**IC tray handling robot: product brief**

**Who and why**
- Small test houses and IC packers still move parts by tweezers.
- They need a floor-standing gantry robot with its own belt conveyor. It moves ICs one at a time between a hand-filled nest and matrix trays.

**Work**
- IC: 6 x 12 x 1.4 mm.
- JEDEC tray: 135.9 mm wide, 322.6 long over its tabs, 12.2 high. It has 36 x 8 pockets at 8 x 15 mm pitch, each 0.8 mm larger than the IC.
- 1,000 ICs an hour while running, two shifts a day.
- At least 70 ICs per nest filling.
- Position repeats within ±0.05 mm.
- Later heads of up to 5 kg.
- One finished tray can wait while the next is filled.

**Site**
- Trays arrive from the right and are taken off by hand at the left, 750 ±10 mm above the floor.
- Floor space 1,700 x 1,100 mm, height 1,450 mm, controls included.
- At most 110 kg.
- Front worktop with room for a 250 x 174 mm blister tray.
- 230 V single phase; air at 0.5 to 0.7 MPa.
- 10 to 40 °C, in a static-protected area. ICs may touch only earthed conductive or dissipative surfaces.

**Safety**
- IEC 60204-1.
- The line builder supplies the guard. Automatic running needs it shut.
- An emergency stop must neither drop an IC nor let the head sink.

**Business**
- 60 machines a year.
- Build cost: 14,000 euros.
- We are a machine shop that builds automation. Dedicated tooling may cost 10,000 euros in all, and two fitters assemble every machine.

## Design

## What the pockets and the 5 kg head ask for

The IC has ±0.4 mm of play in a tray pocket, so the tray must be located as well as the head. The tray's pocket centres cover 280 x 105 mm. With the nest in front of the tray, the head must travel 280 mm along the belt and 249 mm across it. An hourly rate of 1,000 allows 3.6 s per IC.

A 5 kg head weighs 49 N. The vertical axis and its fittings add about 4 kg, so some 88 N hangs at the arm's end.

## One arm over the belt

| Question | Chosen | Alternative, and why it loses |
|---|---|---|
| Carrying the head | Arm cantilevered from one beam | An arm held at both ends sags less, but needs a second guide, beam and pair of tall posts. The cost aim decides. |
| Reaching the columns | Head moves in three axes | Indexing the tray needs a driven carrier and a bay of 322.6 + 280 = 603 mm. It saves no axis. |
| Drive | Ball screws | A belt on a 20 mm pulley needs 49 N x 10 mm = 0.49 N m for the payload alone; the motor gives 0.32 N m. |
| Locating the tray | Pusher against fixed jaws | Guides 138 mm apart leave 2.1 mm of play. |
| Frame | Slotted aluminium, 30 x 60 | 12.8 m of 60 x 30 x 3 steel tube weighs 51 kg against 21 kg. That takes the machine to about 120 kg. |

The X axis runs front to back on the beam, Y along the arm and Z downward. The beam rests on a post at each end. Its front corner has a 45° brace.

## Three axes from two module sizes

X is 60 x 50 mm in section. Y and Z share a 48 x 44 mm module, so most of their pieces are common. Each has one 24 mm wide rail with two ball blocks.

| Axis | Stroke, mm | Screw | Speed at 3,000 rpm | Rated thrust |
|---|---|---|---|---|
| X | 450 | 12 x 10 | 500 mm/s | 362 N |
| Y | 300 | 10 x 10 | 500 mm/s | 181 N |
| Z | 100 | 10 x 5 | 250 mm/s | 362 N |

Thrust is 0.9 x 2π x torque / lead. Between the farthest pockets, at 5 m/s², two traverses take 2 x (249/500 + 0.1) = 1.2 s. Four vertical strokes of 70 mm take 4 x (70/250 + 0.05) = 1.3 s. That leaves 1.1 s for settling and vacuum.

The height limit lets the Z motor stand in line above its screw, without a belt stage. Gravity puts at most 88 N x 5 mm / 2π = 0.07 N m on that screw, and the motor's brake must hold it.

The arm is an aluminium angle with a wall 12 mm thick and 71 high. At 349 mm from the saddle, 88 N bends that wall by FL³/3EI = 0.05 mm. Twist in the flat beam and the X base matters far more. I estimate nearly 1 mm at the cup under 5 kg, still to be tested. An IC weighs almost nothing, so the sag repeats and can be taught out.

## Stopping and squaring a tray

The belt is 250 mm wide on 62 mm rollers. The rollers sit 6 mm above the rails' middle, so the return run passes 13 mm over the frame. A gear motor at 50 rpm gives about 165 mm/s.

A blade stops the tray 2 mm above the belt. Lifted 30 mm, it clears the tray by 20. The pusher then presses the tray on two jaws, which are the datum. A bar across the left end holds the finished tray clear of the station.

The nest has 13 x 6 = 78 pockets. They are only 0.2 mm larger than the IC, which centres it for the tray's looser pocket.

The vacuum cup sits on a sprung plunger with 4 mm of travel. Its spring presses with about 1.1 to 2.5 N, so the Z drive never presses directly on an IC within that travel.

## Keeping hold during a stop

An emergency stop drops servo torque, closes the Z brake and vents both cylinders. The ejector is fed ahead of the dump valve, so the cup keeps its vacuum. Torque and brake current drop together, so the head can sink until the brake bites. That distance must be worked out before release; if the head sinks, the relay needs a delayed contact for the Z torque. A key switch takes the stop circuit through the line's guard in automatic mode.

The nest is nickel-plated and the jaws are dissipative acetal. Nozzle, fixture, rails and mat are earthed.

## Pieces and how they are made

| Family | Material | Process, and what it asks |
|---|---|---|
| Posts, ties, beam | 6063-T6 | Sawn section; cores take M8 threads, slots take nuts |
| Module bases, arm | 6063-T6 | Extruded, then seats milled; constant section |
| Carriages | 7075-T6 | Milled, nut seat bored |
| Plates, mounts, fixture, nest | 6061-T6 | Milled; related dowel holes in one set-up |
| Roller tubes and hubs | 6061-T6 | Turned; each hub's rim and bore in one chucking |
| Shafts, retainers, plunger | Stainless 303 | Turned |
| Pads under X | Stainless 303 | Milled, both sides faced |
| Slider bed, guards, troughs, covers | Stainless 304 | Laser-cut, folded where needed |
| Cabinet shell, floor, roof and door | Steel DC01 | Laser-cut, folded, welded, powder coated |
| Jaws, wiper caps | Acetal | Milled |
| Worktop | Plywood with NBR mat | Routed; mat cut |

Milling the X base from 60 x 46 bar would turn (2,760 - 1,070)/2,760 = 61 % into chips. Two dies serve all three bases and a third serves the arm. At 60 machines a year I add no casting tools.

## Bought parts

These include motors, drives, ball screws, rails, bearings, couplings, energy chains, cylinders, ejector, valves, sensors, belt, gear motor, safety relay, switchgear, feet and fasteners.

## Order for two fitters

1. Slide nuts into the sections; bolt up and level the frame.
2. Build the conveyor, pass it through the gantry and bolt it down.
3. Slide the cabinet into its bay, shim it, and fit panel, air plate and worktop.
4. Fit fixture, pusher, guides and stop.
5. Build the modules on the bench; mount X, arm, Y, Z and head.
6. Wire, pipe, hang the door, test earth and stops, and teach the pockets.

## Check against the brief

| Target | Verdict |
|---|---|
| 1,000 ICs/h | To be tested; 2.5 s of motion at the farthest pockets |
| Every pocket | Met; 2 mm of Y stroke remains at the leftmost tray column, and 1.6 mm of Z stroke with the nozzle pressed in by 2 mm |
| ±0.05 mm | To be tested |
| 5 kg heads | Z thrust met, at most 133 of 362 N when accelerating upward at 5 m/s². Guide load to be tested: head and vertical axis put 88 N x 0.381 m = 34 N m on one rail. The arm's weight must be added and the sum compared with the blocks' rated moment |
| 70 ICs in the nest | Met, 78 |
| Waiting tray | Met; it waits 575 mm downstream, 252 mm clear of the next |
| Tray height | Met, 754 mm |
| Floor space | Met with the cabinet door shut: 1,506 x 930 mm parked, 1,518 x 980 with guard and X axis fully out |
| Height | Met, 1,282 mm |
| 110 kg | About 90 kg estimated; to be weighed |
| Worktop | Met; 412 x 365 mm stays free beside the button box and in front of the fixture |
| 230 V, air | Supply met: 600 W / 230 V = 2.6 A on a 6 A breaker. Cylinders met: at least 150 N at 0.5 MPa, to lift a blade or slide a tray. Vacuum at 0.5 MPa to be tested |
| 10 to 40 °C, two shifts | To be tested, once cabinet heat and the life of guides and screws are calculated |
| Static protection | Earth paths provided; resistance to be tested |
| IEC 60204-1, guard, safe stop | Circuits provided; to be tested |
| 14,000 euros | Not costed; one cantilever, shared modules and a bolted frame serve it |
| Tooling, two fitters | Not costed; three dies and bench-built modules serve them |

Weak spots still open:
- The arm sags under heavy heads, so each new head must be taught again. The twist of beam and X base is still to be calculated.
- The X chain's bend reaches out behind the frame, farthest when X is fully back. The line builder must be asked whether the guard encloses it.

Both nip guards are set with their lips 4 mm from the belt. The idler's guard follows the roller outward only; with the roller set 12 mm inward, the gap at its lip would grow to 12 mm, and a finger would fit in. The take-up slots in both rails therefore end at the axle on the inward side. That leaves 12 mm of take-up, all outward, which lengthens the belt's path by 24 mm, or 0.8 % of its 3.0 m; whether the belt can be laced and tightened within that must still be checked.

design.py (build123d, millimetres) builds the pieces and their assembly, and ends with product, the parts list, where each made piece names the folder of its shop programs. Its other words: bodies: what moves as one, the first standing still; joins: how the copies of a body hold; joints: a tree, each at 0 in the pose drawn; stops: copies that meet at the end of a range; loops: pins that close a linkage; couples: gears, screws, belts and cables; springs: their two ends; order: each copy with the way it comes from, and how far; show: about six seconds of the product at work; yearly: how many are made in a year; spec: the ratings, loads, sizes and flows of such a product; drives: what moves each axis; tools: tool points with their payload; harnesses: wires and cables with their ends, holds and runs, cut to length. Part 1 of 7:

FILE: design.py
"""Cantilevered three-axis robot that moves ICs between a nest and a JEDEC tray on a belt conveyor.

The X axis runs along y on the gantry beam, the Y axis is the arm along x, and the Z axis carries the vacuum head.
"""
import math
from types import SimpleNamespace as Sizes

from build123d import *


RIGHT, LEFT, BACK, FRONT, UP, DOWN = (1, 0, 0), (-1, 0, 0), (0, 1, 0), (0, -1, 0), (0, 0, 1), (0, 0, -1)
ORIGIN, SIDES, CUT = (0, 0, 0), (-1, 1), Mode.SUBTRACT

# ---- Standard parts
COARSE = {2.5: 0.45, 3: 0.5, 4: 0.7, 5: 0.8, 6: 1, 8: 1.25, 10: 1.5}
CLEAR = {2.5: 2.9, 3: 3.4, 4: 4.5, 5: 5.5, 6: 6.6, 8: 9}
COUNTERBORE = {2.5: 5, 3: 6, 4: 7.5, 5: 9.5, 6: 11, 8: 14}
CAP_HEAD = {2.5: (4.5, 2), 3: (5.5, 2.5), 4: (7, 3), 5: (8.5, 4), 6: (10, 5), 8: (13, 6)}  # across, key
BUTTON_HEAD = {3: (5.7, 2), 4: (7.6, 2.5), 5: (9.5, 3), 6: (10.5, 4), 8: (14, 5)}
HEX_HEAD = {6: (10, 4)}  # across flats, high
WASHER_T, SMALL_WASHER_T = 1.6, 1
LEAD_IN, BREAK = 0.5, 0.3  # chamfers at seats, and at the ends of turned pieces
DOWEL = Sizes(length=10, proud=4, fit=0.02)  # pressed into one piece and a slip fit in the other
PANEL_THREAD, PANEL_HOLE = 22, 22.3  # IEC 60947-5-1 operators

# ---- Slotted sections, two cells wide
SERIES_20 = Sizes(cell=20, mouth=6.2, lip=1.8, room=11, depth=6.5, web=1.1, core=4.2, bolt=5, nut=10)
SERIES_30 = Sizes(cell=30, mouth=8.2, lip=2.2, room=16.5, depth=9, web=1.4, core=6.8, bolt=6, nut=16)
SERIES_40 = Sizes(cell=40, mouth=8.2, lip=4.3, room=20, depth=12.2, web=1.6, core=6.8, bolt=6, nut=16)
CELL, CORE_THREAD = SERIES_30.cell, 8
CORES = (-CELL / 2, CELL / 2)
SEAT = CELL - SERIES_30.depth  # what a bolt passes when its head lies on a slot's floor

# ---- Frame
BEAM_TOP, BEAM_LENGTH = 968, 748
BEAM_UNDER = BEAM_TOP - CELL
POST_Y = (35, BEAM_LENGTH - CELL / 2)
BRACE_REACH, SHOE_LENGTH, SHOE_FOOT, SHOE_BOLT, SHOE_GRIP = 185, 50, 8, 46, 16
ANGLE = Sizes(long=58, wall=4, out=20, down=32, post_bolt=23, beam_bolt=12)
LEG_X, LEG_FOOT, FOOT_PLATE_T = 480, 50, 12
TIE_Z, CROSS_TIE_Z = (165, 660), (100, 590)
DECK_Z = TIE_Z[1] + CELL / 2
STAND_X, STAND_Y = (-170, 780), (363, 733)
BEARER_Y = (125, 275)
TABLE_X, TABLE_Y, TABLE_TOP, MAT_T = (30, 515), (-30, 376), 750, 2
TABLE_UNDER = DECK_Z + 2 * CELL
TABLE_BOLTS = [(x, y) for x in (120, 420) for y in BEARER_Y]
MAT_STUD = (100, 355)  # earths the dissipative mat, under the fixture

# ---- Conveyor
RAIL_X = (-600, 900)  # ends
RAIL_Y, RAIL_W = (398, 698), SERIES_40.cell
RAIL_Z, RAIL_TOP = DECK_Z + RAIL_W, DECK_Z + 2 * RAIL_W
LANE_Y, LANE_W = sum(RAIL_Y) / 2, RAIL_Y[1] - RAIL_Y[0] - RAIL_W
LANE_OUT = LANE_W / 2 + RAIL_W
BELT_W, BELT_T = 250, 2
ROLLER_X, ROLLER_D, ROLLER_BORE, ROLLER_W, HUB_W, AXLE_D = (-550, 850), 62, 50.8, 254, 16, 12
ROLLER_LIFT = 6  # over the rails' middle, so that the belt's return run hangs clear of the frame
ROLLER_Z = RAIL_Z + ROLLER_LIFT
HUB_SEAT, HUB_D, HUB_BORE, CROWN = 52, 52.06, 15, (0.4, 50)  # the rollers taper at both ends, so that the belt tracks
ROLLER_BEARING, BEARING_SHOULDER, SHAFT_BAR = (12, 28, 8), 24, 15.875
IDLER_D, IDLER_BAR = 17, 22.225  # the axle carries the belt's pull out to the take-up screws
IDLER_BEARING, IDLER_SHOULDER = (IDLER_D, 35, 10), 31
IDLER_SEAT = IDLER_BEARING[1] - 0.01  # the outer rings turn under the belt's pull, and are pressed in
IDLER_FLOAT = 0.3  # at each end
SHAFT_FLOAT = 1  # the drive roller's near bearing floats that far each way
SHAFT_HOLE = 22  # a rail bears on the outer ring of a drive bearing, and clears the inner one
IDLER_SPACER = (IDLER_D + 0.5, 22, (LANE_W - ROLLER_W) / 2 - IDLER_FLOAT)  # bore, outside and length
BELT_TOP = ROLLER_Z + ROLLER_D / 2 + BELT_T
BED_X, BED_T, BED_BOLTS = (-515, 805), 1.9, (-470, -260, 140, 540, 760)
FLANGE_T, FLANGE_GRIP, FLANGE_BOLTS = 12, 5.5, [(u, side * RAIL_W / 2 - ROLLER_LIFT) for u in (-20, 20) for side in SIDES]
GEAR_BOLTS, GEAR_LENGTH, GEAR_STUB, GEAR_FLAT = [(u, v) for u in (-33, 33) for v in (-33, 33)], 42, 28, 1
GEAR_PLAY = (0.03, 0.1)  # off the stub's diameter and off its flat, so that the gear motor slides on and off
TENSION_OFF, TENSION_T, TAKE_UP = 40, 16, 20.5
GUARD = Sizes(wall=1.52, long=88, high=76, lip=28, play=0.5, bolts=(20, 60), slide=TAKE_UP - IDLER_D / 2)
INFEED = Sizes(x=(610, ROLLER_X[1]), flare=130, angle=10, gap=138, wall=8, wide=98, reach=81, set=3, bolts=(30, 210))
END_STOP = Sizes(x=-530, wide=20, wall=12)
LEAD_HOLE = Sizes(x=320, d=7.6, sleeve=8, bore=6, lined=60)  # takes the entry sensor's lead down through the rail

# ---- Linear modules; in a module's own frame x is across, y along from the motor end and z up from the mounting face
FLOOR, FOOT_FLOOR, COVER_T, END_T, MOUNT_FLANGE, NOSE = 5, 8, 0.61, 10, 6, 3
PILOT_DEPTH = 3.5
# The retainer's nose bears on the thrust bearings' outer rings; the gap under its flange takes up their tolerance (ISO 492: 0.12 each)
RETAINER = Sizes(flange=3, gap=0.5, fit=0.04, bolt=3)
MOUNT_BEVEL, COLLAR_BEVEL, SIDE_GAP, WING_GAP, WIPER_GAP = 0.6, 0.4, 0.7, 0.4, 0.3
GUIDE = Sizes(wide=24, high=8.5, pitch=40, seat=4, block=40, top=14, under=3.4, across=28)  # size 12 wide miniature guide
BLOCK_TOP = FLOOR + GUIDE.top
RAIL_SEAT = GUIDE.wide + 0.04
# The bumpers stand over the guide blocks, and meet the nut's flange at the motor end and the carriage at the far one
BUMPER_Z, BUMPER_D, BUMPER_L = 24, 8, {"Bumper": 6, "Medium bumper": 11, "Long bumper": 16}
BUMPER_STEM = Sizes(d=4.4, length=4, hole=4)
GREASE = Sizes(nipple=4, proud=1, at=(9, -6), passage=2, block_z=11)  # nut and blocks are greased along the channel, with the cover slid back
GLIDE = Sizes(d=6, tight=0.04, sunk=2, high=2.35)
FELT = Sizes(at=5.5, wide=5, thick=2, squeeze=0.3)
CAP_PIN = Sizes(d=3, tight=0.1, root=2.5, barbs=(0.8, 2.4), land=0.6)  # two carry each wiper cap
ENCODER_L, ENCODER_BOSS, BRAKE_AT = 16, (46, 1), 50
# Power, encoder and brake each have a plug of their own, whose nut grips one cable; axis is that cable's height over the motor's side
MOTOR_PLUGS = {"power": Sizes(long=18, wide=14, axis=5.5, nut=(10.5, 8), cable=6.9, rating="400 V, 4 poles and screen"),
               "encoder": Sizes(long=12, wide=12, axis=4.5, nut=(8, 6), cable=4.4, rating="30 V, 4 poles and screen"),
               "brake": Sizes(long=12, wide=10, axis=4.5, nut=(7, 6), cable=3.2, rating="60 V, 2 poles")}
PLUG_SOCKET = Sizes(sunk=3, high=2, rim=1, barb=0.5, ramp=1.5, latch=6)
HOOD_SCREW = Sizes(d=3, high=0.8, slot=0.5, spots=[(-6, -2.4), (-6, 2.4)])  # two close the power plug's hood
RATING_PLATE = Sizes(long=34, wide=0.5, at=9, thick=0.3)  # on each motor's side, and as wide as that share of its frame
MOUNT_SEAM = Sizes(at=7, deep=0.4)  # where the slim mount's motor flange begins; they are milled as one
BLANK = Sizes(d=3.5, tight=0.1, long=5, y=16)  # two black plugs close spare holes beside the Z module's cover
COUPLING_L, FLEX_L, FLEX_STEP, SPACER_L = 23, 6, 0.5, 4
CLAMP = Sizes(at=7.5, slit=1, bolt=2.5, seat=3, key_slot=8)  # each hub of a coupling is drawn shut by a screw across its slit
CABLE_CLAMP = Sizes(bores={"Small": 7, "Large": 14}, wide=10, wall=1.2, foot=3.5, ear=6, bolt=4)
MOUNT_CLAMP = (-42, 42)  # holds the head's loop, on the side of the Z motor's mount
LOCK_L, LOCK_GRUB = 5, 3
FLAG_AT, FLAG_BOLTS, HOME_GAP, SENSOR_BOLTS, SENSOR_DROP = 9, (-3.5, 3.5), 22, (-7.3, 7.3), 12.5
FLAG = Sizes(foot=7, reach=11, wide=14, blade=(3.5, 4.5))
# The wide module has a long carriage, whose table runs on under the Y module and the arm's wall
WIDE = Sizes(
    name="Wide", half=30, shoulder=28.5, ledge=24, top=46, high=50, table=56, cover=40, throat=20, lip=17, axis=31,
    ports=[(24, 36), (25, 16)], port_d=4, foot=25, block=24, collar=0, mount=49, mount_half=30, mount_high=61,
    screw=12, journal=8, fine=1, lock=(16, 13), stub=6, bearing=(8, 22, 7), floating=(8, 16, 5), clip=6, coupling=27, access=RIGHT,
    abutment=17, retainer=36, retainer_pcd=29, clamp=10, bumper=10.5,
    nut=22, nut_l=34, flange=37, flange_t=6, nut_bolt=4, nut_pcd=29, slider=60.4, slider_pitch=86, slider_holes=28, slider_screw=25,
    carriage=154, wings=124, passage=16, cap=22, taper=1, table_bolt=5, table_x=25.3, table_rows=(-50, 23, 41), dowel=4, dowel_at=-12, cover_bolt=10,
    frame=60, pilot=50, pcd=70, motor_bolt=5, motor_flange=8, shaft=14, shaft_l=30)
SLIM = Sizes(
    name="Slim", half=24, shoulder=22.5, ledge=19.5, top=40, high=44, table=50, cover=31, throat=17, lip=14, axis=30,
    ports=[(19.75, 31), (16.5, 4)], port_d=3, foot=16.5, block=26, collar=16, mount=51, mount_half=24, mount_high=50,
    screw=10, journal=6, fine=0.75, lock=(12.5, 10), stub=5, bearing=(6, 17, 6), floating=(6, 13, 5), clip=5, coupling=19, access=DOWN,
    abutment=13.5, retainer=30, retainer_pcd=23.5, clamp=6.5, bumper=9,
    nut=20, nut_l=28, flange=32, flange_t=5, nut_bolt=3, nut_pcd=26, slider=46.1, slider_pitch=47, slider_holes=15, slider_screw=8,
    carriage=86, wings=56, passage=12, cap=22, taper=3, table_bolt=4, table_x=20, table_rows=(-18, 18), dowel=3, dowel_at=-8, cover_bolt=7,
    frame=38, pilot=30, pcd=45, motor_bolt=3, motor_flange=5, shaft=8, shaft_l=25)
BLOCK_FEET = [(-9, -SLIM.block / 2), (9, -SLIM.block / 2)]
PAD_T, PAD_Y, PAD_L, PAD_BOLT, PAD_SCREW = 6, (131, 433, 668), 80, 12, 55
X_AT = Vector(-7, 152, BEAM_TOP + PAD_T)
# The strokes end at the limit sensors; from there to its bumpers X runs 9 and 8 further, Y 10 and 9, and Z 4
# A motor's sockets lie so far across and from its back, and their cables leave that way
X = Sizes(name="X", kind=WIDE, length=654, at=363, stroke=(-255, 195), lead=10, motor=62, encoder=52, sensor_side=-1, plug=UP,
          feet=[y + PAD_SCREW - X_AT.Y for y in PAD_Y], dowels=(), spare=(20, 70, 151, 318, 383), bumpers=("Long bumper", "Medium bumper"),
          sockets={"power": (5, 25, UP), "encoder": (-9, 8, UP)})
Y = Sizes(name="Y", kind=SLIM, length=432, at=294, stroke=(-230, 70), lead=10, motor=68, encoder=38, sensor_side=1, plug=LEFT,
          feet=(60, 220, 380), dowels=(30, 350), spare=(16, 104, 377, 400), bumpers=("Bumper", "Long bumper"),
          sockets={"power": (0, 25, UP), "encoder": (0, 8, FRONT)})
Z = Sizes(name="Z", kind=SLIM, length=216, at=116, stroke=(-58, 42), lead=5, motor=102, encoder=38, sensor_side=1, plug=DOWN,
          feet=(98,), dowels=(32, 86), spare=(18, 56), bumpers=("Bumper", "Medium bumper"),
          sockets={"power": (-4.5, 32, UP), "encoder": (5.5, 8, UP), "brake": (6.5, 62, UP)})

# ---- Arm
SADDLE_X, SADDLE_Y, SADDLE_T = (-48, 25), (456, 638), 8
SADDLE_Z = X_AT.Z + WIDE.table
SADDLE_TOP = SADDLE_Z + SADDLE_T
Y_AT = Vector(10, 564, SADDLE_TOP + 1 + SLIM.half)
ARM = Sizes(x=(-46, 414), step=26, wall=12, top=1092, under=1021, shelf=7, reach=40, land=-26)
ARM_BACK = Y_AT.Y + ARM.wall
ARM_BOLTS = [(x, Y_AT.Y + ARM.wall / 2) for x in (-36, -12, 14)]
ARM_DOWELS = [(x, Y_AT.Y + ARM.wall / 2) for x in (-24, 1)]
ARM_SLOT = 7  # takes the Y module's outer dowel, so that the dowels' distance needn't match
ARM_WINDOWS = Sizes(x=((58, 116), (366, 406)), y=(529, 561), corner=6)  # in the shelf, for the Y sensors' screws and plugs
ARM_CLAMPS, ARM_CLAMP_Z = {-39: (4, 0, 1), 107: (4, 0, -1)}, 1084  # the x of each cable clamp's screw, and the way of the cables
GUSSET = Sizes(x=16, wall=12, long=44, high=50, feet=(22, 34), ties=(22, 38))
Z_PLATE = Sizes(wide=52, wall=8, under=995)
HEAD_X = Y_AT.X + Y.at
Z_AT = Vector(HEAD_X, Y_AT.Y - SLIM.table - Z_PLATE.wall, 1103)

# ---- Energy chains; in a chain's own frame x runs from the fixed end toward the bend and z is up
LINK = Sizes(pitch=15, high=18, wide=48, wall=2, play=0.2, pin=4, bar=8, tongue=(12, 28), tie_bar=12, tie=17.5, lane=8, bolts=[(20, -14), (20, 14)], back=6, swing=32)
TROUGH_T, CHAIN_LIFT = 1.9, 0.3
X_TROUGH = Sizes(y=(280, 860), floor=938, left=-150, bolts=(320, 520, 720))
Y_TROUGH = Sizes(x=(150, 412), floor=1019, wide=60, bolts=(170, 270, 360), bolt_z=1032)
X_CHAIN = Sizes(name="X", start=(-120, 320, X_TROUGH.floor + CHAIN_LIFT + LINK.high / 2), way=BACK, lying=31, bend=12, links=52, fixed=22)
Y_CHAIN = Sizes(name="Y", start=(257, 607, Y_TROUGH.floor + CHAIN_LIFT + LINK.high / 2), way=RIGHT, lying=9, bend=13, links=27, fixed=1)
TOW_BOLTS, TOW_PLATE_T, TOW_PLATE_BOLTS = (-40, -22), 4.76, (-16, 16)

# ---- Head
TOOL_PLATE = Sizes(wide=48, wall=10, z=(895, 1017), grid=9, rows=[1009 - 18 * k for k in range(7)])
STEM = Sizes(wide=36, wall=10, z=(836, 948), rows=TOOL_PLATE.rows[4::2], groove=8, groove_from=10, deep=4, bolts=(-12, 0, 12))
TOOL_Y = Z_AT.Y - SLIM.table
STEM_Y = TOOL_Y - TOOL_PLATE.wall
NOZZLE_OUT, NOZZLE_TIP, NOZZLE_LIFT, SHELF_T = 22, 804, 4, 6
NOZZLE_Y = STEM_Y - NOZZLE_OUT
SPRING = Sizes(wire=0.5, outer=7.2, coils=5, free=12)
# Heights of the nozzle count from the cup's lip
NOZZLE = Sizes(barb=3, cup=7, holder=9, foot=9.5, collar=11, bush=(20, 44), key=40, top=48, stem=5, thread=10, pitch=0.75, nut=5,
               port=3, stud=4, bore=2.5, jet=1.2, groove=(4, 0.8), flat=2)
NOZZLE_KEY = Sizes(d=2, length=4, off=3.03)  # lies across the plunger's flat and keeps the IC from turning
KEY_FLAT = (NOZZLE.key - NOZZLE_LIFT - 1.5, NOZZLE.key + 1.5)
HOLDER = Sizes(across=6, flats=5, barb=3, mouth=1.6, relief=(2.3, 1.3))
GASKET_T, BARB = NOZZLE.foot - NOZZLE.holder, Sizes(flats=5, high=7, level=4, reach=8, bore=1.4)
EJECTOR = Sizes(x=(-6, 45), deep=18, high=26, z=939, bolts=(-7, 5), window=(9, 2.5), window_x=32)

# ---- Tray station
TRAY = Sizes(long=315, over_tabs=322.6, wide=135.9, high=12.19, columns=36, rows=8, pitch=(8, 15), pocket=2)  # JEDEC thick matrix tray
TRAY_X, TRAY_PLAY = 216, 0.2
TRAY_RUN = round(TRAY_X - TRAY.over_tabs / 2 - END_STOP.x - END_STOP.wide / 2, 1)
CHIP, POCKET = (6, 12, 1.4), (6.8, 12.8)
TRAY_FILLED = 7
PICK, PLACE = (TRAY.columns - TRAY_FILLED, TRAY.rows - 1), (6, 1)  # the next pockets of the tray and the nest
TRAVEL_Z, OVERTRAVEL, CARRY_TURN = -30, 2, 1
DATUM_Y, JAW_PROUD = LANE_Y - TRAY.wide / 2 - TRAY_PLAY, 0.3
RAMP = Sizes(tip=328, run=22, rise=8, nose_y=460)  # leads the tray in, on the fixture and on the pusher's bar
FIXTURE = Sizes(x=(62, 314), y=(335, DATUM_Y - JAW_PROUD), wall=11, recess_to=286, step_y=452, step=5, slots=(75, 299), slot_y=(358, 410))
NEST = Sizes(x=167, y=387, ends=(-72, 64), wide=94, wall=3, columns=13, rows=6, pitch=(9.3, 14), pocket=1.6, corner=4, play=0.05)
NEST_NOTCH = Sizes(wide=30, deep=3)  # for a finger, in the middle of the front edge
NEST_POCKET = tuple(size + 0.2 for size in CHIP[:2])  # centres the IC for the tray's wider pocket
NEST_RELIEF, NEST_MOUTH = 1.8, Sizes(wider=0.7, slope=45, corner=0.8)  # the pockets' corners are relieved and their mouths lead the IC in
NEST_FILLED = [(3, r) for r in (3, 4, 5)] + [(4, r) for r in range(6)] + [(5, r) for r in (1, 2, 3, 4, 5)] + [(6, 0)]
NEST_SCREWS = [(-65.5, -35), (-65.5, 35)]
NEST_CLAMP = Sizes(x=235, y=378, size=(10, 56), wall=4, lip=1.2, bolts=(-20, 20))
JAW, JAW_X, JAW_BOLTS, JAW_LEAD, JAW_GRIP = (20, 16, 13), (79, 303), (-5, 5), (8, 3), 7.2
FIXTURE_LUG = Vector(FIXTURE.x[1], 360, RAIL_TOP + FIXTURE.wall / 2)  # earths the fixture, and through its screws the nest
ENTRY_BOLTS, ENTRY_Y, ENTRY_HIGH = (-12, 12), 436, 8
CYLINDER = Sizes(wide=54, thick=21, rods=12, rod=8, plate=8, plate_bolts=(-21, 21), bolts=22.5, inset=18, seat=16, grooves=(-3.5, 3.5), groove=(4, 3), cap=4)
STOP = Sizes(name="Stop", size=30, length=58, out=35, stroke=30, z=807, blade=8,
             fitting="Straight fitting 4", port_way=RIGHT, ports=[(CYLINDER.wide / 2, 0, z) for z in (-8, -50)])
PUSHER = Sizes(name="Pusher", size=60, length=112, out=13, stroke=10, x=198, y=666, base=8, base_bolts=(-39, 39), bar=(68, RAMP.tip), bar_t=5,
               plate=8, ties=(-12, 12), fitting="Elbow fitting", port_way=BACK,
               ports=[(13, CYLINDER.thick / 2, z) for z in (-94, -106)])  # the tray ends its stroke
BRIDGE = Sizes(x=-2, z=835, top=865, mount=10, mount_bolts=35)
CORNER = Sizes(leg=40, wide=38, wall=5, bolt=24)
# The tray sensor looks over the pusher's bar and past its jaw; a second one sees a tray at the end stop
EYE_X, EYE_BOLTS, EYE_HIGH, EYE_WINDOW = (97, -245), (-12.7, 12.7), 12, Sizes(x=(-6, 10), z=(1.5, 7))
REED = Sizes(long=20, proud=2.5, lead=1, piston=10)  # a switch in each groove of a cylinder senses the piston at one end of the working stroke

# ---- Operator's side
BOX = Sizes(x=66.5, y=52, size=(72, 160), split=32, high=65, wall=3, corner=5, posts=(29, 73))
BUTTON_Y, BUTTON_PUSH = [-42 + 32 * k for k in range(4)], 3
BLISTER = Sizes(x=229, y=59, size=(250, 174), high=12, columns=14, rows=5, pitch=(15.4, 29))
TWEEZERS_AT, TWEEZERS_TURN = (153, -20), 7.5
BEACON = Sizes(x=-35, y=872, shelf=930, wall=4.76, neck=1039, lens=1080, top=1173, bolts=(875, 902))  # pole and bracket
POLE = Sizes(d=18, bore=6.35, thread=12, pitch=1, studs=(12, 10), relief=(10.5, 2), bevel=0.8)

# ---- Control cabinet and air plate
SHIM = Sizes(thick=2, wide=24)  # the cabinet slides in with this gap on each side, which is then packed at its screws
CABINET = Sizes(wide=LEG_X - 2 * (CELL + SHIM.thick), deep=250, high=534, wall=1.52, lip=30, bolts=(60, 200))
CABINET_AT = Vector(LEG_X / 2, 55, 140)
DOOR = Sizes(half=192, z=(8, 526), front=-17, gap=3.4, seal=5, seam=0.2, hinge=(-201, -15), hinges=(80, 440), latch=(158, 267))
# A screw in the door reaches under the roof's lip, so that the door lifts off only when it is open
DOOR_PEG = Sizes(x=-150, z=CABINET.high - CABINET.lip - 5, thread=6, long=25, hole=8.7, shank=0.9, nut=(11, 4))
PANEL = Sizes(half=172, z=(40, 500), y=232, wall=4.76, posts=[(x, z) for x in (-160, 160) for z in (52, 489)])
SERVO_X, SERVO_Z, SERVO_BOLTS = (-140, -80, -20), 400, (-75, 75)
SERVO_PLUGS = {"power": (-10, -143, -48), "encoder": (9, -139, -40), "signals": (9, -139, 24), "mains": (0, -20, -68)}
BOARD = Sizes(x=90, z=400, size=(150, 140), wall=1.6, corner=2, lift=10, hole=3.2, holes=[(u, v) for u in (-70, 0, 70) for v in (-65, 0, 65) if u or v])
DIN_Z, DUCT_Z, DIN_LENGTH, DIN_BOLTS = (205, 70), (292, 122), 300, (-140, 140)
FAN_AT, FAN_BOLTS, ISOLATOR_AT = (125, 110), [(u, v) for u in (-35.75, 35.75) for v in (-35.75, 35.75)], (70, 460)
FAN = Sizes(frame=80, deep=25, throat=76, hub=32, stator=24, spider=3, blades=7, chord=22, pitch=45)
DUCT = Sizes(half=12.5, deep=40, wall=1.5, pitch=20, bead=(1.5, 0.5), cover=1.2)
CABLE_ARM = Sizes(x=-30, top=265, wide=16, wall=3.04, reach=200, bolts=(236, 250))
PENDANT = Sizes(thread=16, stud=12, flats=19, high=15, mouth=12, floor=6, insert=8.2, plug=(15, 26))
PANEL_SOCKETS, SELECTOR_AT = {"Pendant": (150, 345), "Guard": (150, 380)}, (112, 380)
SOCKET_POLES = {"Pendant": {1.1: 3, 2.9: 9}, "Guard": {0: 1, 2.75: 7}}  # so many on each radius; a plug for the one doesn't enter the other
DOOR_SWITCH = Sizes(x=130, y=10.5, bolts=(-11, 11))
GLAND_SIZES = {12: (15, 6, 22), 16: (19, 10, 25), 32: (36, 24, 35), 50: (55, 35, 42)}  # thread: across flats, bore, high
GLANDS = {"trunk": ((-CABINET.wide / 2, 45, 275), LEFT, 50), "station": ((184, CABINET.deep, 465), BACK, 32),
          "buttons": ((140, 160, CABINET.high), UP, 12), "mains": ((80, 212, 0), DOWN, 16)}
# The seals of the two large glands have a hole for each cable, on circles of these radii
GLAND_SEALS = {50: {5.1: [6.9] * 3, 13: [4.4, 2.7, 2.7, 2.7] * 3 + [3.6, 3.2]}, 32: {7.8: [5.1, 3.2] + [2.7] * 3 + [4.9] + [3] * 4}}
SEAL_L, SEAL_WEB = 14, 1.5
EARTH_STUDS = {"shell": (CABINET.wall - CABINET.wide / 2, 85, 165), "back": (-140, CABINET.deep, 460), "bond": (130, CABINET.deep, 465),
               "door": (-150, DOOR.front + CABINET.wall, 200)}
EARTH = Sizes(thread=5, long=11, flange=12, collar=1, frame_collar=3, frame_y=350, bond_y=80, beam_y=225, rail_x=270, ring=0.8, washer=0.6, nut=4.7)
TIE_MOUNT, LEAD_DROP, LEAD_BEND, TIE_PITCH = (12.5, 4), 19, 16, 150
SLOT_CLIP = Sizes(long=10, leg=1, barb=0.4, nose=2.5)
AIR_PLATE = Sizes(x=240, size=(240, 150), wall=4.76, drop=45, bolts=(-105, 105), regulator=-60, valves=45, pitch=(-17, 17))
MANIFOLD, VALVE_Y, G_EIGHTH = (24, 34, 24), {"dump": -24, "pusher": 12, "stop": 26}, (9.7, 0.907)  # ISO 228 G1/8
VALVE_PORTS = [(MANIFOLD[0], y, z) for valve, y in VALVE_Y.items() for z in ((6,) if valve == "dump" else (6, 17))]
MANIFOLD_INLET, REGULATOR_PORTS = (-MANIFOLD[0], -10, 12), [(x, -10, 12) for x in (-22, 22)]
FITTINGS = {4: ((5, COARSE[5]), 3.5, 8, 14), 6: (G_EIGHTH, 5.5, 12, 16)}  # tube: thread, its length, across flats, high
ELBOW_MOUTH, COIL_L = (16, 0, 8.5), 22

# ---- The controller's sockets: the middle of each on the board, and the nets of its pins
# Each of these 24 V rails has a fuse of its own
AUX, AXES, HEAD, STATION, GUARDING, TEACHING = ([f"+24V_{rail}", "GND"] for rail in ("AUX", "AXES", "HEAD", "STATION", "GUARD", "PENDANT"))
LIMITS = ("MIN", "HOME", "MAX")
LIMIT_NETS = {n: [net for limit in LIMITS for net in (*AXES, f"{n}_{limit}")] for n in "XYZ"}
SERVO_NETS = {n: [*(f"{n}_{net}" for net in ("STEP_P", "STEP_N", "DIR_P", "DIR_N", "ALARM")), "ENABLE", *AUX, "STO1", "STO2", "PE"] for n in "XYZ"}
COILS, REEDS = ["PUSH", "PULL", "LOWER", "RAISE"], ["CLAMPED", "CLEAR", "LOWERED", "RAISED"]
SOCKETS = {
    "supply": ((20, -63), ["+24V_IN", "GND"]),
    "fan": ((50, -63), AUX),
    "safety": ((-35, -63), ["SAFE1", "GND", "RESET", "S34", "+24V", "+24V", "+24V", "S11", "S21", "GND", "SAFE1", "SAFE2", "S12", "S22", "S34"]),
    "belt contact": ((35, -63), ["BELT_FUSED", "+24V_BELT"]),
    "X sensors": ((-68, -48), LIMIT_NETS["X"]),
    "Y sensors": ((-68, -20), LIMIT_NETS["Y"]),
    "Z sensors": ((-68, 30), [*LIMIT_NETS["Z"], *HEAD, "VACUUM", "SUCK", "BLOW", "BRAKE", "GND"]),
    "X drive": ((20, 63), SERVO_NETS["X"]),
    "Y drive": ((-19.5, 63), SERVO_NETS["Y"]),
    "Z drive": ((-50.5, 63), SERVO_NETS["Z"]),
    "buttons": ((50, 63), ["+24V_AUX", "START", "RESET", "PAUSE", "S11", "STOP1", "S21", "STOP2"]),
    "door": ((68, 48), [*AUX, "STOP1", "DOOR1", "STOP2", "DOOR2"]),
    "station": ((68, 21), [*STATION, "TRAY", *STATION, "ENTRY", *STATION, "EXIT", "BEACON", "GND"]),
    "cylinders": ((59, 26), [net for reed in REEDS for net in (STATION[0], reed)]),
    "valves": ((59, -1), ["+24V_VALVES", "GND", *COILS, STATION[0], "AIR"]),
    "conveyor": ((58, -21), ["+24V_BELT", "GND", "BELT"]),
    "guard": ((68, -16), [GUARDING[0], "GUARDED", "GND", "LOOP1", "GUARD1", "LOOP2", "GUARD2"]),
    "pendant": ((68, -44), [TEACHING[0], "BUS_A", "GND", "BUS_B", "DOOR1", "LOOP1", "DOOR2", "LOOP2", "GRIP1", "GRIP2", "RESET"]),
    "mode": ((59, -41), ["S12", "GUARD1", "GRIP1", "S22", "GUARD2", "GRIP2", AUX[0], "AUTO"]),
}
POWER_SOCKETS = ("supply", "belt contact", "conveyor")  # JST VH; the others are XH


# ---------------------------------------------------------------- Features
def facing(point, way, along=None):
    """A place whose z points that way, and whose x lies along."""
    return Plane(point, x_dir=along, z_dir=way).location


def about(half, middle=0):
    return middle - half, middle + half


def mirrored(half):
    """A symmetric outline from its right half."""
    return half + [(-p[0], *p[1:]) for p in reversed(half)]


def outline(points):
    """A sketch through (u, v) or (u, v, corner radius)."""
    with BuildSketch() as sketch:
        Polygon(*[p[:2] for p in points], align=None)
        for radius in sorted({p[2] for p in points if len(p) > 2}):
            corners = [p[:2] for p in points if p[2:] == (radius,)]
            fillet([v for v in sketch.vertices() if any(math.dist((v.X, v.Y), c) < 1e-4 for c in corners)], radius)
    return sketch.sketch


def oblong(u, v, radius):
    return outline([(u[0], v[0], radius), (u[1], v[0], radius), (u[1], v[1], radius), (u[0], v[1], radius)])


def oblongs(spots, size, radius):
    with BuildSketch() as sketch:
        with Locations(*spots):
            RectangleRounded(*size, radius)
    return sketch.sketch


def slots(spots, length, wide, turn=0):
    with BuildSketch() as sketch:
        with Locations(*spots):
            SlotOverall(length, wide, rotation=turn)
    return sketch.sketch


def hexagon(flats):
    with BuildSketch() as sketch:
        RegularPolygon(flats / 2, 6, major_radius=False)
    return sketch.sketch


def folded(path, t):
    """The section of a sheet that lies to the left of a path with square bends, of inside radius t."""
    ways = [(Vector(b) - Vector(a)).normalized() for a, b in zip(path, path[1:])]
    lefts = [Vector(-w.Y, w.X) * t for w in ways]
    near, far = [path[0]], [tuple(Vector(path[0]) + lefts[0])[:2]]
    for k, corner in enumerate(path[1:-1]):
        outside = ways[k].cross(ways[k + 1]).Z > 0
        near.append((*corner, 2 * t if outside else t))
        far.append((*tuple(Vector(corner) + lefts[k] + lefts[k + 1])[:2], t if outside else 2 * t))
    return outline([*near, path[-1], tuple(Vector(path[-1]) + lefts[-1])[:2], *reversed(far)])


def prism(sketch, axis, span, mode=Mode.ADD):
    """Extrudes a sketch in (y, z), (x, z) or (x, y) along the remaining axis."""
    plane, way = {"x": (Plane.YZ, RIGHT), "y": (Plane.XZ, BACK), "z": (Plane.XY, UP)}[axis]
    extrude(Pos(Vector(way) * min(span)) * plane.location * sketch, amount=abs(span[1] - span[0]), dir=way, mode=mode)


def block(x, y, z, mode=Mode.ADD):
    with Locations((min(x), min(y), min(z))):
        Box(*(abs(b - a) for a, b in (x, y, z)), align=Align.MIN, mode=mode)


def pockets(spots, size, radius, span):
    """A pattern of like pockets along z."""
    with BuildPart() as pocket:
        prism(oblongs([(0, 0)], size, radius), "z", span)
    with Locations(*spots):
        add(pocket.part, clean=False, mode=CUT)


def turned(profile, mode=Mode.ADD):
    """Revolves (radius, z) about z."""
    revolve(Plane.XZ.location * outline(profile), Axis.Z, mode=mode)


def bosses(spots, way, d, length, mode=Mode.ADD):
    with Locations(*[facing(spot, way) for spot in spots]):
        Cylinder(d / 2, length, align=(Align.CENTER, Align.CENTER, Align.MIN), mode=mode)


def holes(spots, way, d, depth):
    bosses(spots, way, d, depth, CUT)


def tapped(spots, way, d, depth):
    """Blind threads, drilled two pitches deeper."""
    holes(spots, way, d, depth)
    holes(spots, way, round(d - COARSE[d], 2), depth + 2 * COARSE[d])


def counterbored(spots, way, d, depth, grip):
    """Holes for cap screws that leave grip under the head."""
    holes(spots, way, CLEAR[d], depth)
    holes(spots, way, COUNTERBORE[d], depth - grip)


def countersunk(spots, way, d, depth):
    holes(spots, way, CLEAR[d], depth)
    with Locations(*[facing(spot, way) for spot in spots]):
        Cone(1.12 * d, d / 2, 0.62 * d, align=(Align.CENTER, Align.CENTER, Align.MIN), mode=CUT)


def seat(spot, way, d, depth):
    """A bored seat with its lead-in."""
    holes([spot], way, d, depth)
    with Locations(facing(spot, way)):
        Cone(d / 2 + LEAD_IN, d / 2, LEAD_IN, align=(Align.CENTER, Align.CENTER, Align.MIN), mode=CUT)


def dowel_seats(spots, way, d, depth):
    holes(spots, way, d - DOWEL.fit, depth)


def dowel_holes(spots, way, d, depth=DOWEL.proud + 0.5, fit=DOWEL.fit):
    """Reamed blind, and drilled deeper."""
    holes(spots, way, d + fit, depth)
    holes(spots, way, d - 0.2, depth + 0.8)


def matrix(array):
    """The pockets of a tray or nest about its middle, by column and row."""
    return {(c, r): ((c - (array.columns - 1) / 2) * array.pitch[0], (r - (array.rows - 1) / 2) * array.pitch[1])
            for c in range(array.columns) for r in range(array.rows)}


# ---------------------------------------------------------------- Standard parts
def make_cap_screw(d, length):
    head, key = CAP_HEAD[d]
    with BuildPart() as screw:
        turned([(0, -length), (d / 2, -length), (d / 2, 0), (head / 2, 0), (head / 2, 0.9 * d), (head / 2 - 0.1 * d, d), (0, d)])
        prism(hexagon(key), "z", (0.45 * d, d), CUT)
    return screw.part


def make_button_screw(d, length):
    head, key = BUTTON_HEAD[d]
    with BuildPart() as screw:
        turned([(0, -length), (d / 2, -length), (d / 2, 0), (head / 2, 0), (head / 2, 0.15 * d), (0.65 * key, 0.55 * d), (0, 0.55 * d)])
        prism(hexagon(key), "z", (0.2 * d, d), CUT)
    return screw.part


def make_flat_screw(d, length):
    with BuildPart() as screw:
        turned([(0, -length), (d / 2, -length), (d / 2, -0.62 * d), (1.12 * d, 0), (0, 0)])
        prism(hexagon(BUTTON_HEAD[d][1]), "z", (-0.44 * d, 0), CUT)
    return screw.part


def make_hex_screw(d, length):
    flats, high = HEX_HEAD[d]
    with BuildPart() as screw:
        bosses([ORIGIN], DOWN, d, length)
        prism(hexagon(flats), "z", (0, high))
    return screw.part


def make_set_screw(d, length):
    with BuildPart() as screw:
        bosses([ORIGIN], DOWN, d, length)
        prism(hexagon(d / 2), "z", (-d / 2, 0), CUT)
    return screw.part


def make_nut(d, flats, high):
    with BuildPart() as nut:
        prism(hexagon(flats), "z", (0, high))
        holes([ORIGIN], UP, d, high)
    return nut.part


def make_self_locking_nut():
    """ISO 10511 M4."""
    with BuildPart() as nut:
        add(make_nut(4, 7, 3.2))
        turned([(2, 3.2), (3.3, 3.2), (3.3, 5, 0.5), (2, 5)])
    return nut.part


def make_ring(bore, outside, high):
    with BuildPart() as ring:
        bosses([ORIGIN], UP, outside, high)
        holes([ORIGIN], UP, bore, high)
    return ring.part


def make_dowel(d, length=DOWEL.length):
    with BuildPart() as dowel:
        bosses([ORIGIN], UP, d, length)
        chamfer(dowel.edges().filter_by(GeomType.CIRCLE), 0.1 * d)
    return dowel.part


def make_barbed_pin():
    """A dowel with two barbs on the end that stands out."""
    r, root, shank = CAP_PIN.d / 2, CAP_PIN.root / 2, DOWEL.length - DOWEL.proud
    barbs = [corner for z in CAP_PIN.barbs for corner in ((root, shank + z), (r, shank + z), (r, shank + z + CAP_PIN.land))]
    with BuildPart() as pin:
        turned([(0, 0), (r - BREAK, 0), (r, BREAK), (r, shank), *barbs, (root, DOWEL.length), (0, DOWEL.length)])
    return pin.part


def make_grease_nipple():
    r = GREASE.nipple / 2 + 0.04
    with BuildPart() as nipple:
        turned([(1.5, 0), (r, 0), (r, 0.5 - GREASE.nipple), (r - 0.3, -GREASE.nipple), (1, -GREASE.nipple), (1, -1.5), (0.7, -1)])
    return nipple.part


def race(bore, outside):
    """The diameter at which a ball bearing's two rings part."""
    return round(bore + 0.32 * (outside - bore), 1)


def make_inner_ring(bore, outside, wide):
    return make_ring(bore, race(bore, outside), wide)


def make_outer_ring(bore, outside, wide):
    return make_ring(race(bore, outside) + 0.1, outside, wide)


def make_e_clip(groove, outside):
    with BuildPart() as clip:
        add(make_ring(groove, outside, 0.7))
        block((0, outside), about(0.41 * groove), (0, 0.7), CUT)
    return clip.part


def make_slot_nut(s):
    half, back = s.room / 2 - 0.6, s.depth - 1
    knee = s.cell / 2 - s.web - s.room / 2
    with BuildPart() as nut:
        neck = s.mouth / 2 - 0.2
        prism(outline(mirrored([(neck, -0.5), (neck, -s.lip), (half, -s.lip), (half, -knee), (half - back + knee, -back)])), "x", about(s.nut / 2))
        holes([ORIGIN], DOWN, s.bolt, s.depth)
    return nut.part


def make_bonding_nut():
    """A slot nut whose serrated shoulders cut through the anodising of the slot's lips."""
    s = SERIES_40
    with BuildPart() as nut:
        add(make_slot_nut(s))
        with Locations((0, 0, -s.lip)), GridLocations(2, (s.room + s.mouth) / 2, 7, 2):
            Box(1.2, (s.room - s.mouth) / 2, 1.2, rotation=(0, 45, 0), mode=CUT)
    return nut.part


def make_elbow_fitting():
    """M5 push-in elbow for 4 mm tube; the tube leaves along x."""
    with BuildPart() as fitting:
        bosses([ORIGIN], DOWN, 5, 3.5)
        prism(hexagon(8), "z", (0, 3))
        bosses([(0, 0, 3)], UP, 9, 11)
        bosses([(0, 0, 8.5)], RIGHT, 8, 14)
        bosses([(14, 0, 8.5)], RIGHT, 9, 2)
        holes([(0, 0, -3.5)], UP, 2, 13)
        holes([ELBOW_MOUTH], LEFT, 4, 16)
    return fitting.part


def make_straight_fitting(tube):
    (d, _), stud, flats, high = FITTINGS[tube]
    with BuildPart() as fitting:
        bosses([ORIGIN], DOWN, d, stud)
        prism(hexagon(flats), "z", (0, high / 2))
        bosses([ORIGIN], UP, flats - 0.4, high)
        holes([(0, 0, high)], DOWN, tube, high - 2)
        holes([(0, 0, high)], DOWN, tube - 2, high + stud)
    return fitting.part


def make_tie_mount():
    """The cables lie along x."""
    size, high = TIE_MOUNT
    with BuildPart() as mount:
        prism(oblongs([(0, 0)], (size, size), 1), "z", (0, 1.5))
        block(about(4), about(3), (0, high))
        block(about(2), about(3), (1.5, high - 1), CUT)
    return mount.part


def clamp_eye(size):
    """The middle of a cable clamp's loop, from its screw."""
    r = CABLE_CLAMP.bores[size] / 2
    return Vector(0, r + CABLE_CLAMP.ear, r + CABLE_CLAMP.foot)


def make_cable_clamp(size):
    """Its screw draws the loop shut round cables that lie along x; the slit is left off"""
    c, eye = CABLE_CLAMP, clamp_eye(size) - (CABLE_CLAMP.wide / 2, 0, 0)
    with BuildPart() as clamp:
        prism(outline(mirrored([(c.wide / 2, -4.5, 4), (c.wide / 2, eye.Y)])), "z", (0, c.foot))
        bosses([eye], RIGHT, c.bores[size] + 2 * c.wall, c.wide)
        holes([eye], RIGHT, c.bores[size], c.wide)
        holes([ORIGIN], UP, CLEAR[c.bolt], c.foot)
    return clamp.part


def make_slot_clip():
    """A tie mount whose two legs snap behind the lips of a slot."""
    c, mouth, lip = SLOT_CLIP, SERIES_30.mouth / 2, SERIES_30.lip
    leg = [(mouth, 0), (mouth, -lip), (mouth + c.barb, -lip), (mouth - c.barb, -lip - c.nose), (mouth - c.leg, -lip - c.nose), (mouth - c.leg, 0)]
    with BuildPart() as clip:
        add(make_tie_mount())
        prism(outline(leg), "x", about(c.long / 2))
        mirror(about=Plane.XZ)
    return clip.part


# ---------------------------------------------------------------- Frame
def slotted_section(s):
    """Two cells wide in x, with six slots, two cores and a void between them."""
    half = s.cell / 2
    slot = outline(mirrored([(s.mouth / 2, half + 1), (s.mouth / 2, half - s.lip), (s.room / 2, half - s.lip),
                             (s.room / 2, s.room / 2 + s.web), (half - s.depth - s.web, half - s.depth)])[::-1])
    neck, belly, skin = half - s.room / 2 - 1.8, s.depth, half - 2
    void = outline(mirrored([(neck, -skin), (neck, neck - half + s.web), (belly, belly - half + s.web),
                             (belly, half - belly - s.web), (neck, half - neck - s.web), (neck, skin)]))
    eye = half - s.room / 2 - 3.2
    with BuildSketch() as section:
        RectangleRounded(2 * s.cell, s.cell, s.cell / 15)
        with Locations(*[Location((side * half, 0), turn) for side in SIDES for turn in (0, 180, -90 * side)]):
            add(slot, mode=CUT)
        add(void, mode=CUT)
        with Locations(*[(side * half, 0) for side in SIDES]):
            Circle(s.core / 2, mode=CUT)
        if eye > 3:
            with GridLocations(2 * s.cell - 3.2 - eye, s.cell - 3.2 - eye, 2, 2):
                RectangleRounded(eye, eye, 1, mode=CUT)
    return section.sketch


def slotted(s, length, tapped_ends=()):
    """A slotted section along z; the cores are tapped M8 at the ends named by their z."""
    prism(slotted_section(s), "z", (0, length))
    for end in tapped_ends:
        holes([(side * s.cell / 2, 0, end) for side in SIDES], DOWN if end else UP, CORE_THREAD, 16.5)


def upright(top, ties, cross_ties, out_x, out_y, capped):
    """A post or leg from its foot to top, bored from its outer faces for the ties' bolts."""
    length = top - LEG_FOOT
    with BuildPart() as post:
        slotted(SERIES_30, length, (0, length) if capped else (0,))
        counterbored([(x, out_y * CELL / 2, z - LEG_FOOT) for x in CORES for z in ties], (0, -out_y, 0), 8, CELL, SEAT)
        if cross_ties:
            counterbored([(out_x * CELL, 0, z + dz - LEG_FOOT) for dz in CORES for z in cross_ties], (-out_x, 0, 0), 8, 2 * CELL, SEAT - 0.5)
    return post.part


def make_front_post():
    return upright(BEAM_UNDER, TIE_Z, CROSS_TIE_Z[:1], -1, -1, False)


def make_rear_post():
    return upright(BEAM_UNDER, TIE_Z, CROSS_TIE_Z, -1, 1, True)


def make_front_leg():
    return upright(DECK_Z, TIE_Z, CROSS_TIE_Z[:1], 1, -1, False)


def make_rear_leg():
    return upright(DECK_Z, TIE_Z, CROSS_TIE_Z, 1, 1, False)


def make_stand_leg():
    return upright(DECK_Z - CELL, TIE_Z[:1], (), 1, -1, True)


def tie(length, rail_bolts=()):
    """A tie that is bolted at both ends; lying, its y points down."""
    with BuildPart() as bar:
        slotted(SERIES_30, length, (0, length))
        if rail_bolts:
            counterbored([(x, CELL / 2, z) for x in CORES for z in rail_bolts], FRONT, 6, CELL, SEAT)
    return bar.part


def make_lower_tie():
    return tie(POST_Y[1] - POST_Y[0] - CELL)


def make_upper_tie():
    return tie(POST_Y[1] - POST_Y[0] - CELL, [y - POST_Y[0] - CELL / 2 for y in RAIL_Y])


def make_cross_tie():
    return tie(LEG_X - 2 * CELL)


def make_stand_tie():
    return tie(STAND_Y[1] - STAND_Y[0] - CELL)


def make_stand_head():
    start = STAND_Y[0] - CELL / 2
    with BuildPart() as head:
        slotted(SERIES_30, STAND_Y[1] - STAND_Y[0] + CELL)
        counterbored([(x, -CELL / 2, y - start) for x in CORES for y in STAND_Y], BACK, 8, CELL, SEAT)
        counterbored([(x, CELL / 2, y - start) for x in CORES for y in RAIL_Y], FRONT, 6, CELL, SEAT)
    return head.part


def make_beam():
    with BuildPart() as beam:
        slotted(SERIES_30, BEAM_LENGTH)
        counterbored([(x, -CELL / 2, POST_Y[1]) for x in CORES], BACK, 8, CELL, SEAT)
        counterbored([(x, CELL / 2, y + PAD_BOLT) for x in CORES for y in PAD_Y], FRONT, 6, CELL, SEAT - 1.5)
    return beam.part


BRACE_LENGTH = round(BRACE_REACH * math.sqrt(2)) - 2 * SHOE_LENGTH
BRACE_LEG = (BRACE_LENGTH + 2 * SHOE_LENGTH) / math.sqrt(2)
SHOE_WAY = Vector(0, -1, -1).normalized()
SHOE_END = SHOE_WAY * SHOE_LENGTH + Vector(0, 1, -1).normalized() * CELL / 2


def make_brace():
    return tie(BRACE_LENGTH)


def make_brace_shoe():
    """Joins the square end of the brace to a face at 45 degrees; that face is z = 0."""
    run, across = SHOE_LENGTH / math.sqrt(2), CELL / math.sqrt(2)
    with BuildPart() as shoe:
        prism(outline([(0, 0), (-run, -run), (across - run, -run - across), (2 * across - SHOE_FOOT, -SHOE_FOOT, 9),
                       (SHOE_BOLT + 10, -SHOE_FOOT), (SHOE_BOLT + 10, 0)]), "x", about(CELL))
        counterbored([SHOE_END + (x, 0, 0) - SHOE_WAY * 80 for x in CORES], SHOE_WAY, 8, 80, SHOE_GRIP)
        holes([(x, SHOE_BOLT, 0) for x in CORES], DOWN, CLEAR[6], SHOE_FOOT)
    return shoe.part


def angle_section():
    a = ANGLE
    return outline([(0, 0), (-a.out, 0), (-a.out, -a.wall), (-a.wall, -a.wall, 1), (-a.wall, -a.down), (0, -a.down)])


def make_post_angle():
    a = ANGLE
    with BuildPart() as angle:
        prism(angle_section(), "x", about(a.long / 2))
        holes([(x, 0, -a.post_bolt) for x in CORES], FRONT, CLEAR[6], a.wall)
        holes([(x, -a.beam_bolt, 0) for x in CORES], DOWN, CLEAR[6], a.wall)
    return angle.part


def make_foot_plate():
    with BuildPart() as plate:
        prism(oblong(about(CELL), about(CELL / 2), 2), "z", (0, FOOT_PLATE_T))
        countersunk([(x, 0, 0) for x in CORES], UP, 8, FOOT_PLATE_T)
        holes([ORIGIN], UP, 10, FOOT_PLATE_T)
    return plate.part


def make_levelling_foot():
    with BuildPart() as foot:
        turned([(0, 0), (25, 0), (25, 6), (9, 15), (5, 15), (5, 70), (0, 70)])
        prism(hexagon(14), "z", (15, 21))
    return foot.part


def make_table_bearer():
    """Stands on edge, its x up."""
    with BuildPart() as bearer:
        slotted(SERIES_30, LEG_X + 2 * CELL)
        spots = [(CELL, 0, CELL + x + dx) for x in (0, LEG_X) for dx in CORES]
        holes(spots, LEFT, CLEAR[6], 2 * CELL)
        holes(spots, LEFT, COUNTERBORE[8], 2 * CELL - SEAT + 0.5)
    return bearer.part


TABLE_SIZE = (TABLE_X[1] - TABLE_X[0], TABLE_Y[1] - TABLE_Y[0])
TABLE_T = TABLE_TOP - MAT_T - TABLE_UNDER
MAT_HOLE = (MAT_STUD[0] - TABLE_X[0], MAT_STUD[1] - TABLE_Y[0], 0)
EDGING_T = 4


def make_table_board():
    with BuildPart() as board:
        block((0, TABLE_SIZE[0]), (EDGING_T, TABLE_SIZE[1]), (0, TABLE_T))
        fillet(board.edges().filter_by(Axis.Z).group_by(Axis.Y)[-1], 6)
        countersunk([(x - TABLE_X[0], y - TABLE_Y[0], TABLE_T) for x, y in TABLE_BOLTS], DOWN, 6, TABLE_T)
        holes([MAT_HOLE], UP, CLEAR[EARTH.thread], TABLE_T)
    return board.part


def make_table_mat():
    with BuildPart() as mat:
        block((0, TABLE_SIZE[0]), (EDGING_T, TABLE_SIZE[1]), (0, MAT_T))
        fillet(mat.edges().filter_by(Axis.Z).group_by(Axis.Y)[-1], 6)
        holes([MAT_HOLE], UP, CLEAR[EARTH.thread], MAT_T)
    return mat.part


def edging_section():
    high = TABLE_T + MAT_T
    return outline([(0, 0, 3), (EDGING_T, 0), (EDGING_T, high), (0, high, 3)])


def make_table_edging():
    with BuildPart() as edging:
        prism(edging_section(), "x", (0, TABLE_SIZE[0]))
    return edging.part


# ---------------------------------------------------------------- Conveyor
def take_up_slot():
    """Ends at the idler's axle on the inward side, where the nip guard can't follow the roller."""
    half, middle = IDLER_D / 2 + 0.05, ROLLER_X[1] - RAIL_X[0]
    return oblong(about(half, ROLLER_LIFT), (middle - half, middle + TAKE_UP), 5)

def make_conveyor_rail():
    with BuildPart() as rail:
        slotted(SERIES_40, RAIL_X[1] - RAIL_X[0])
        holes([(ROLLER_LIFT, -RAIL_W / 2, ROLLER_X[0] - RAIL_X[0])], BACK, SHAFT_HOLE, RAIL_W)
        prism(take_up_slot(), "y", about(RAIL_W / 2), CUT)
        holes([(-RAIL_W, 0, LEAD_HOLE.x - RAIL_X[0])], RIGHT, LEAD_HOLE.d, 2 * RAIL_W)
    return rail.part


def make_nip_guard():
    """Closes an end of the conveyor round its roller, with a lip that keeps fingers out of the nip; its origin is on the lower edge of the rails' ends, with x inward."""
    g = GUARD
    with BuildPart() as guard:
        prism(folded([(g.long, 0), (-g.wall, 0), (-g.wall, g.high), (g.lip, g.high)], g.wall), "y", about(LANE_OUT))
        for side in SIDES:
            block((-2 * g.wall, g.lip), (side * (LANE_W / 2 - g.play), side * LANE_OUT), about(2 * g.wall, g.high), CUT)
        # In these slots the guard follows the idler's take-up, so that its lip stays 4 from the belt
        prism(slots([(x + g.slide / 2, y - LANE_Y) for x in g.bolts for y in RAIL_Y], g.slide + CLEAR[6], CLEAR[6]), "z", (-g.wall, 0), CUT)
    return guard.part


def make_infeed_guide():
    """Steers a tray into line with the station; its origin is the end of its straight edge. The far one is the same, turned over."""
    g, long = INFEED, INFEED.x[1] - INFEED.x[0]
    with BuildPart() as guide:
        mouth = g.flare * math.tan(math.radians(g.angle))
        prism(outline([(0, 0, 2), (0, -g.wide, 2), (long, -g.wide, 2), (long, -mouth, 2), (long - g.flare, 0)]), "z", about(g.wall / 2))
        prism(slots([(x, -g.reach) for x in g.bolts], 2 * g.set + CLEAR[6], CLEAR[6], 90), "z", about(g.wall / 2), CUT)
    return guide.part


def make_end_stop():
    """Lies across both rails and holds a finished tray until it is taken off."""
    with BuildPart() as bar:
        prism(oblong(about(END_STOP.wide / 2), about(LANE_OUT), 2), "z", (0, END_STOP.wall))
        holes([(0, y - LANE_Y, 0) for y in RAIL_Y], UP, CLEAR[6], END_STOP.wall)
    return bar.part


def make_slider_bed():
    """A channel between the rails; its origin lies at the height of their middle."""
    top = ROLLER_LIFT + ROLLER_D / 2
    with BuildPart() as bed:
        prism(folded([(LANE_W / 2, 8), (LANE_W / 2, top), (-LANE_W / 2, top), (-LANE_W / 2, 8)], BED_T), "x", BED_X)
        holes([(x, -LANE_W / 2, RAIL_W / 2) for x in BED_BOLTS], BACK, CLEAR[6], LANE_W)
    return bed.part


def make_belt():
    """Drawn flat across the rollers' crowns, and without its lace"""
    with BuildPart() as belt:
        with BuildSketch(Plane.XZ):
            SlotCenterToCenter(ROLLER_X[1] - ROLLER_X[0], ROLLER_D + 2 * BELT_T)
            SlotCenterToCenter(ROLLER_X[1] - ROLLER_X[0], ROLLER_D, mode=CUT)
        extrude(amount=BELT_W / 2, both=True)
    return belt.part


def make_roller_tube():
    r, (drop, run) = ROLLER_D / 2, CROWN
    with BuildPart() as tube:
        turned([(ROLLER_BORE / 2, 0), (r - drop, 0), (r, run), (r, ROLLER_W - run), (r - drop, ROLLER_W), (ROLLER_BORE / 2, ROLLER_W)])
        seat(ORIGIN, UP, HUB_SEAT, HUB_W)
        seat((0, 0, ROLLER_W), DOWN, HUB_SEAT, HUB_W)
    return tube.part


def hub_disc():
    r = HUB_D / 2
    turned([(0, 0), (r - LEAD_IN, 0), (r, LEAD_IN), (r, HUB_W - LEAD_IN), (r - LEAD_IN, HUB_W), (0, HUB_W)])


def make_drive_hub():
    with BuildPart() as hub:
        hub_disc()
        seat((0, 0, HUB_W), DOWN, HUB_BORE, HUB_W)
    return hub.part


def make_idler_hub():
    with BuildPart() as hub:
        hub_disc()
        holes([ORIGIN], UP, IDLER_SHOULDER, HUB_W)
        seat(ORIGIN, UP, IDLER_SEAT, IDLER_BEARING[2])  # for a bearing 6003: the tube closes it to N7
    return hub.part


def shaft_end(steps):
    """The profile of (diameter, end) steps from a shaft's tip inward, each with its lead-in, as far as the bare bar."""
    profile = []
    for (d, end), (_, shoulder) in zip(steps, steps[1:]):
        lead = min(LEAD_IN, d / 2 - profile[-1][0]) if profile else LEAD_IN
        profile += [(d / 2 - lead, end)] * (lead == LEAD_IN) + [(d / 2, end - math.copysign(LEAD_IN, end)), (d / 2, shoulder)]
    return profile + [(steps[-1][0] / 2, steps[-1][1])]


SHAFT_TIPS = (-LANE_OUT - 10, LANE_OUT + FLANGE_T + GEAR_STUB)
SHAFT_SHOULDERS = (-LANE_OUT - SHAFT_FLOAT, LANE_OUT)
SHAFT_FLAT = AXLE_D / 2 - GEAR_FLAT - GEAR_PLAY[1]
AXLE_TIP = LANE_OUT + TENSION_T


def drive_shaft_end(side):
    """Only the bearing's own seat is tight; beyond it the far end steps down for the gear motor."""
    tip, shoulder = SHAFT_TIPS[side > 0], SHAFT_SHOULDERS[side > 0]
    seats = [(AXLE_D - GEAR_PLAY[0], tip), (AXLE_D + 0.01, shoulder + ROLLER_BEARING[2] + LEAD_IN)] if side > 0 else [(AXLE_D + 0.01, tip)]
    return shaft_end([*seats, (HUB_BORE - 0.4, shoulder), (HUB_BORE + 0.04, side * ROLLER_W / 2), (SHAFT_BAR, side * (ROLLER_W / 2 - HUB_W))])


def idler_axle_end(side):
    return shaft_end([(IDLER_D, side * AXLE_TIP), (IDLER_BAR, side * (ROLLER_W / 2 - IDLER_BEARING[2]))])


def make_drive_shaft():
    near, far = SHAFT_TIPS
    with BuildPart() as shaft:
        turned([(0, near), *drive_shaft_end(-1), *drive_shaft_end(1)[::-1], (0, far)])
        block((SHAFT_FLAT, AXLE_D), about(AXLE_D), (far - GEAR_STUB, far), CUT)
    return shaft.part
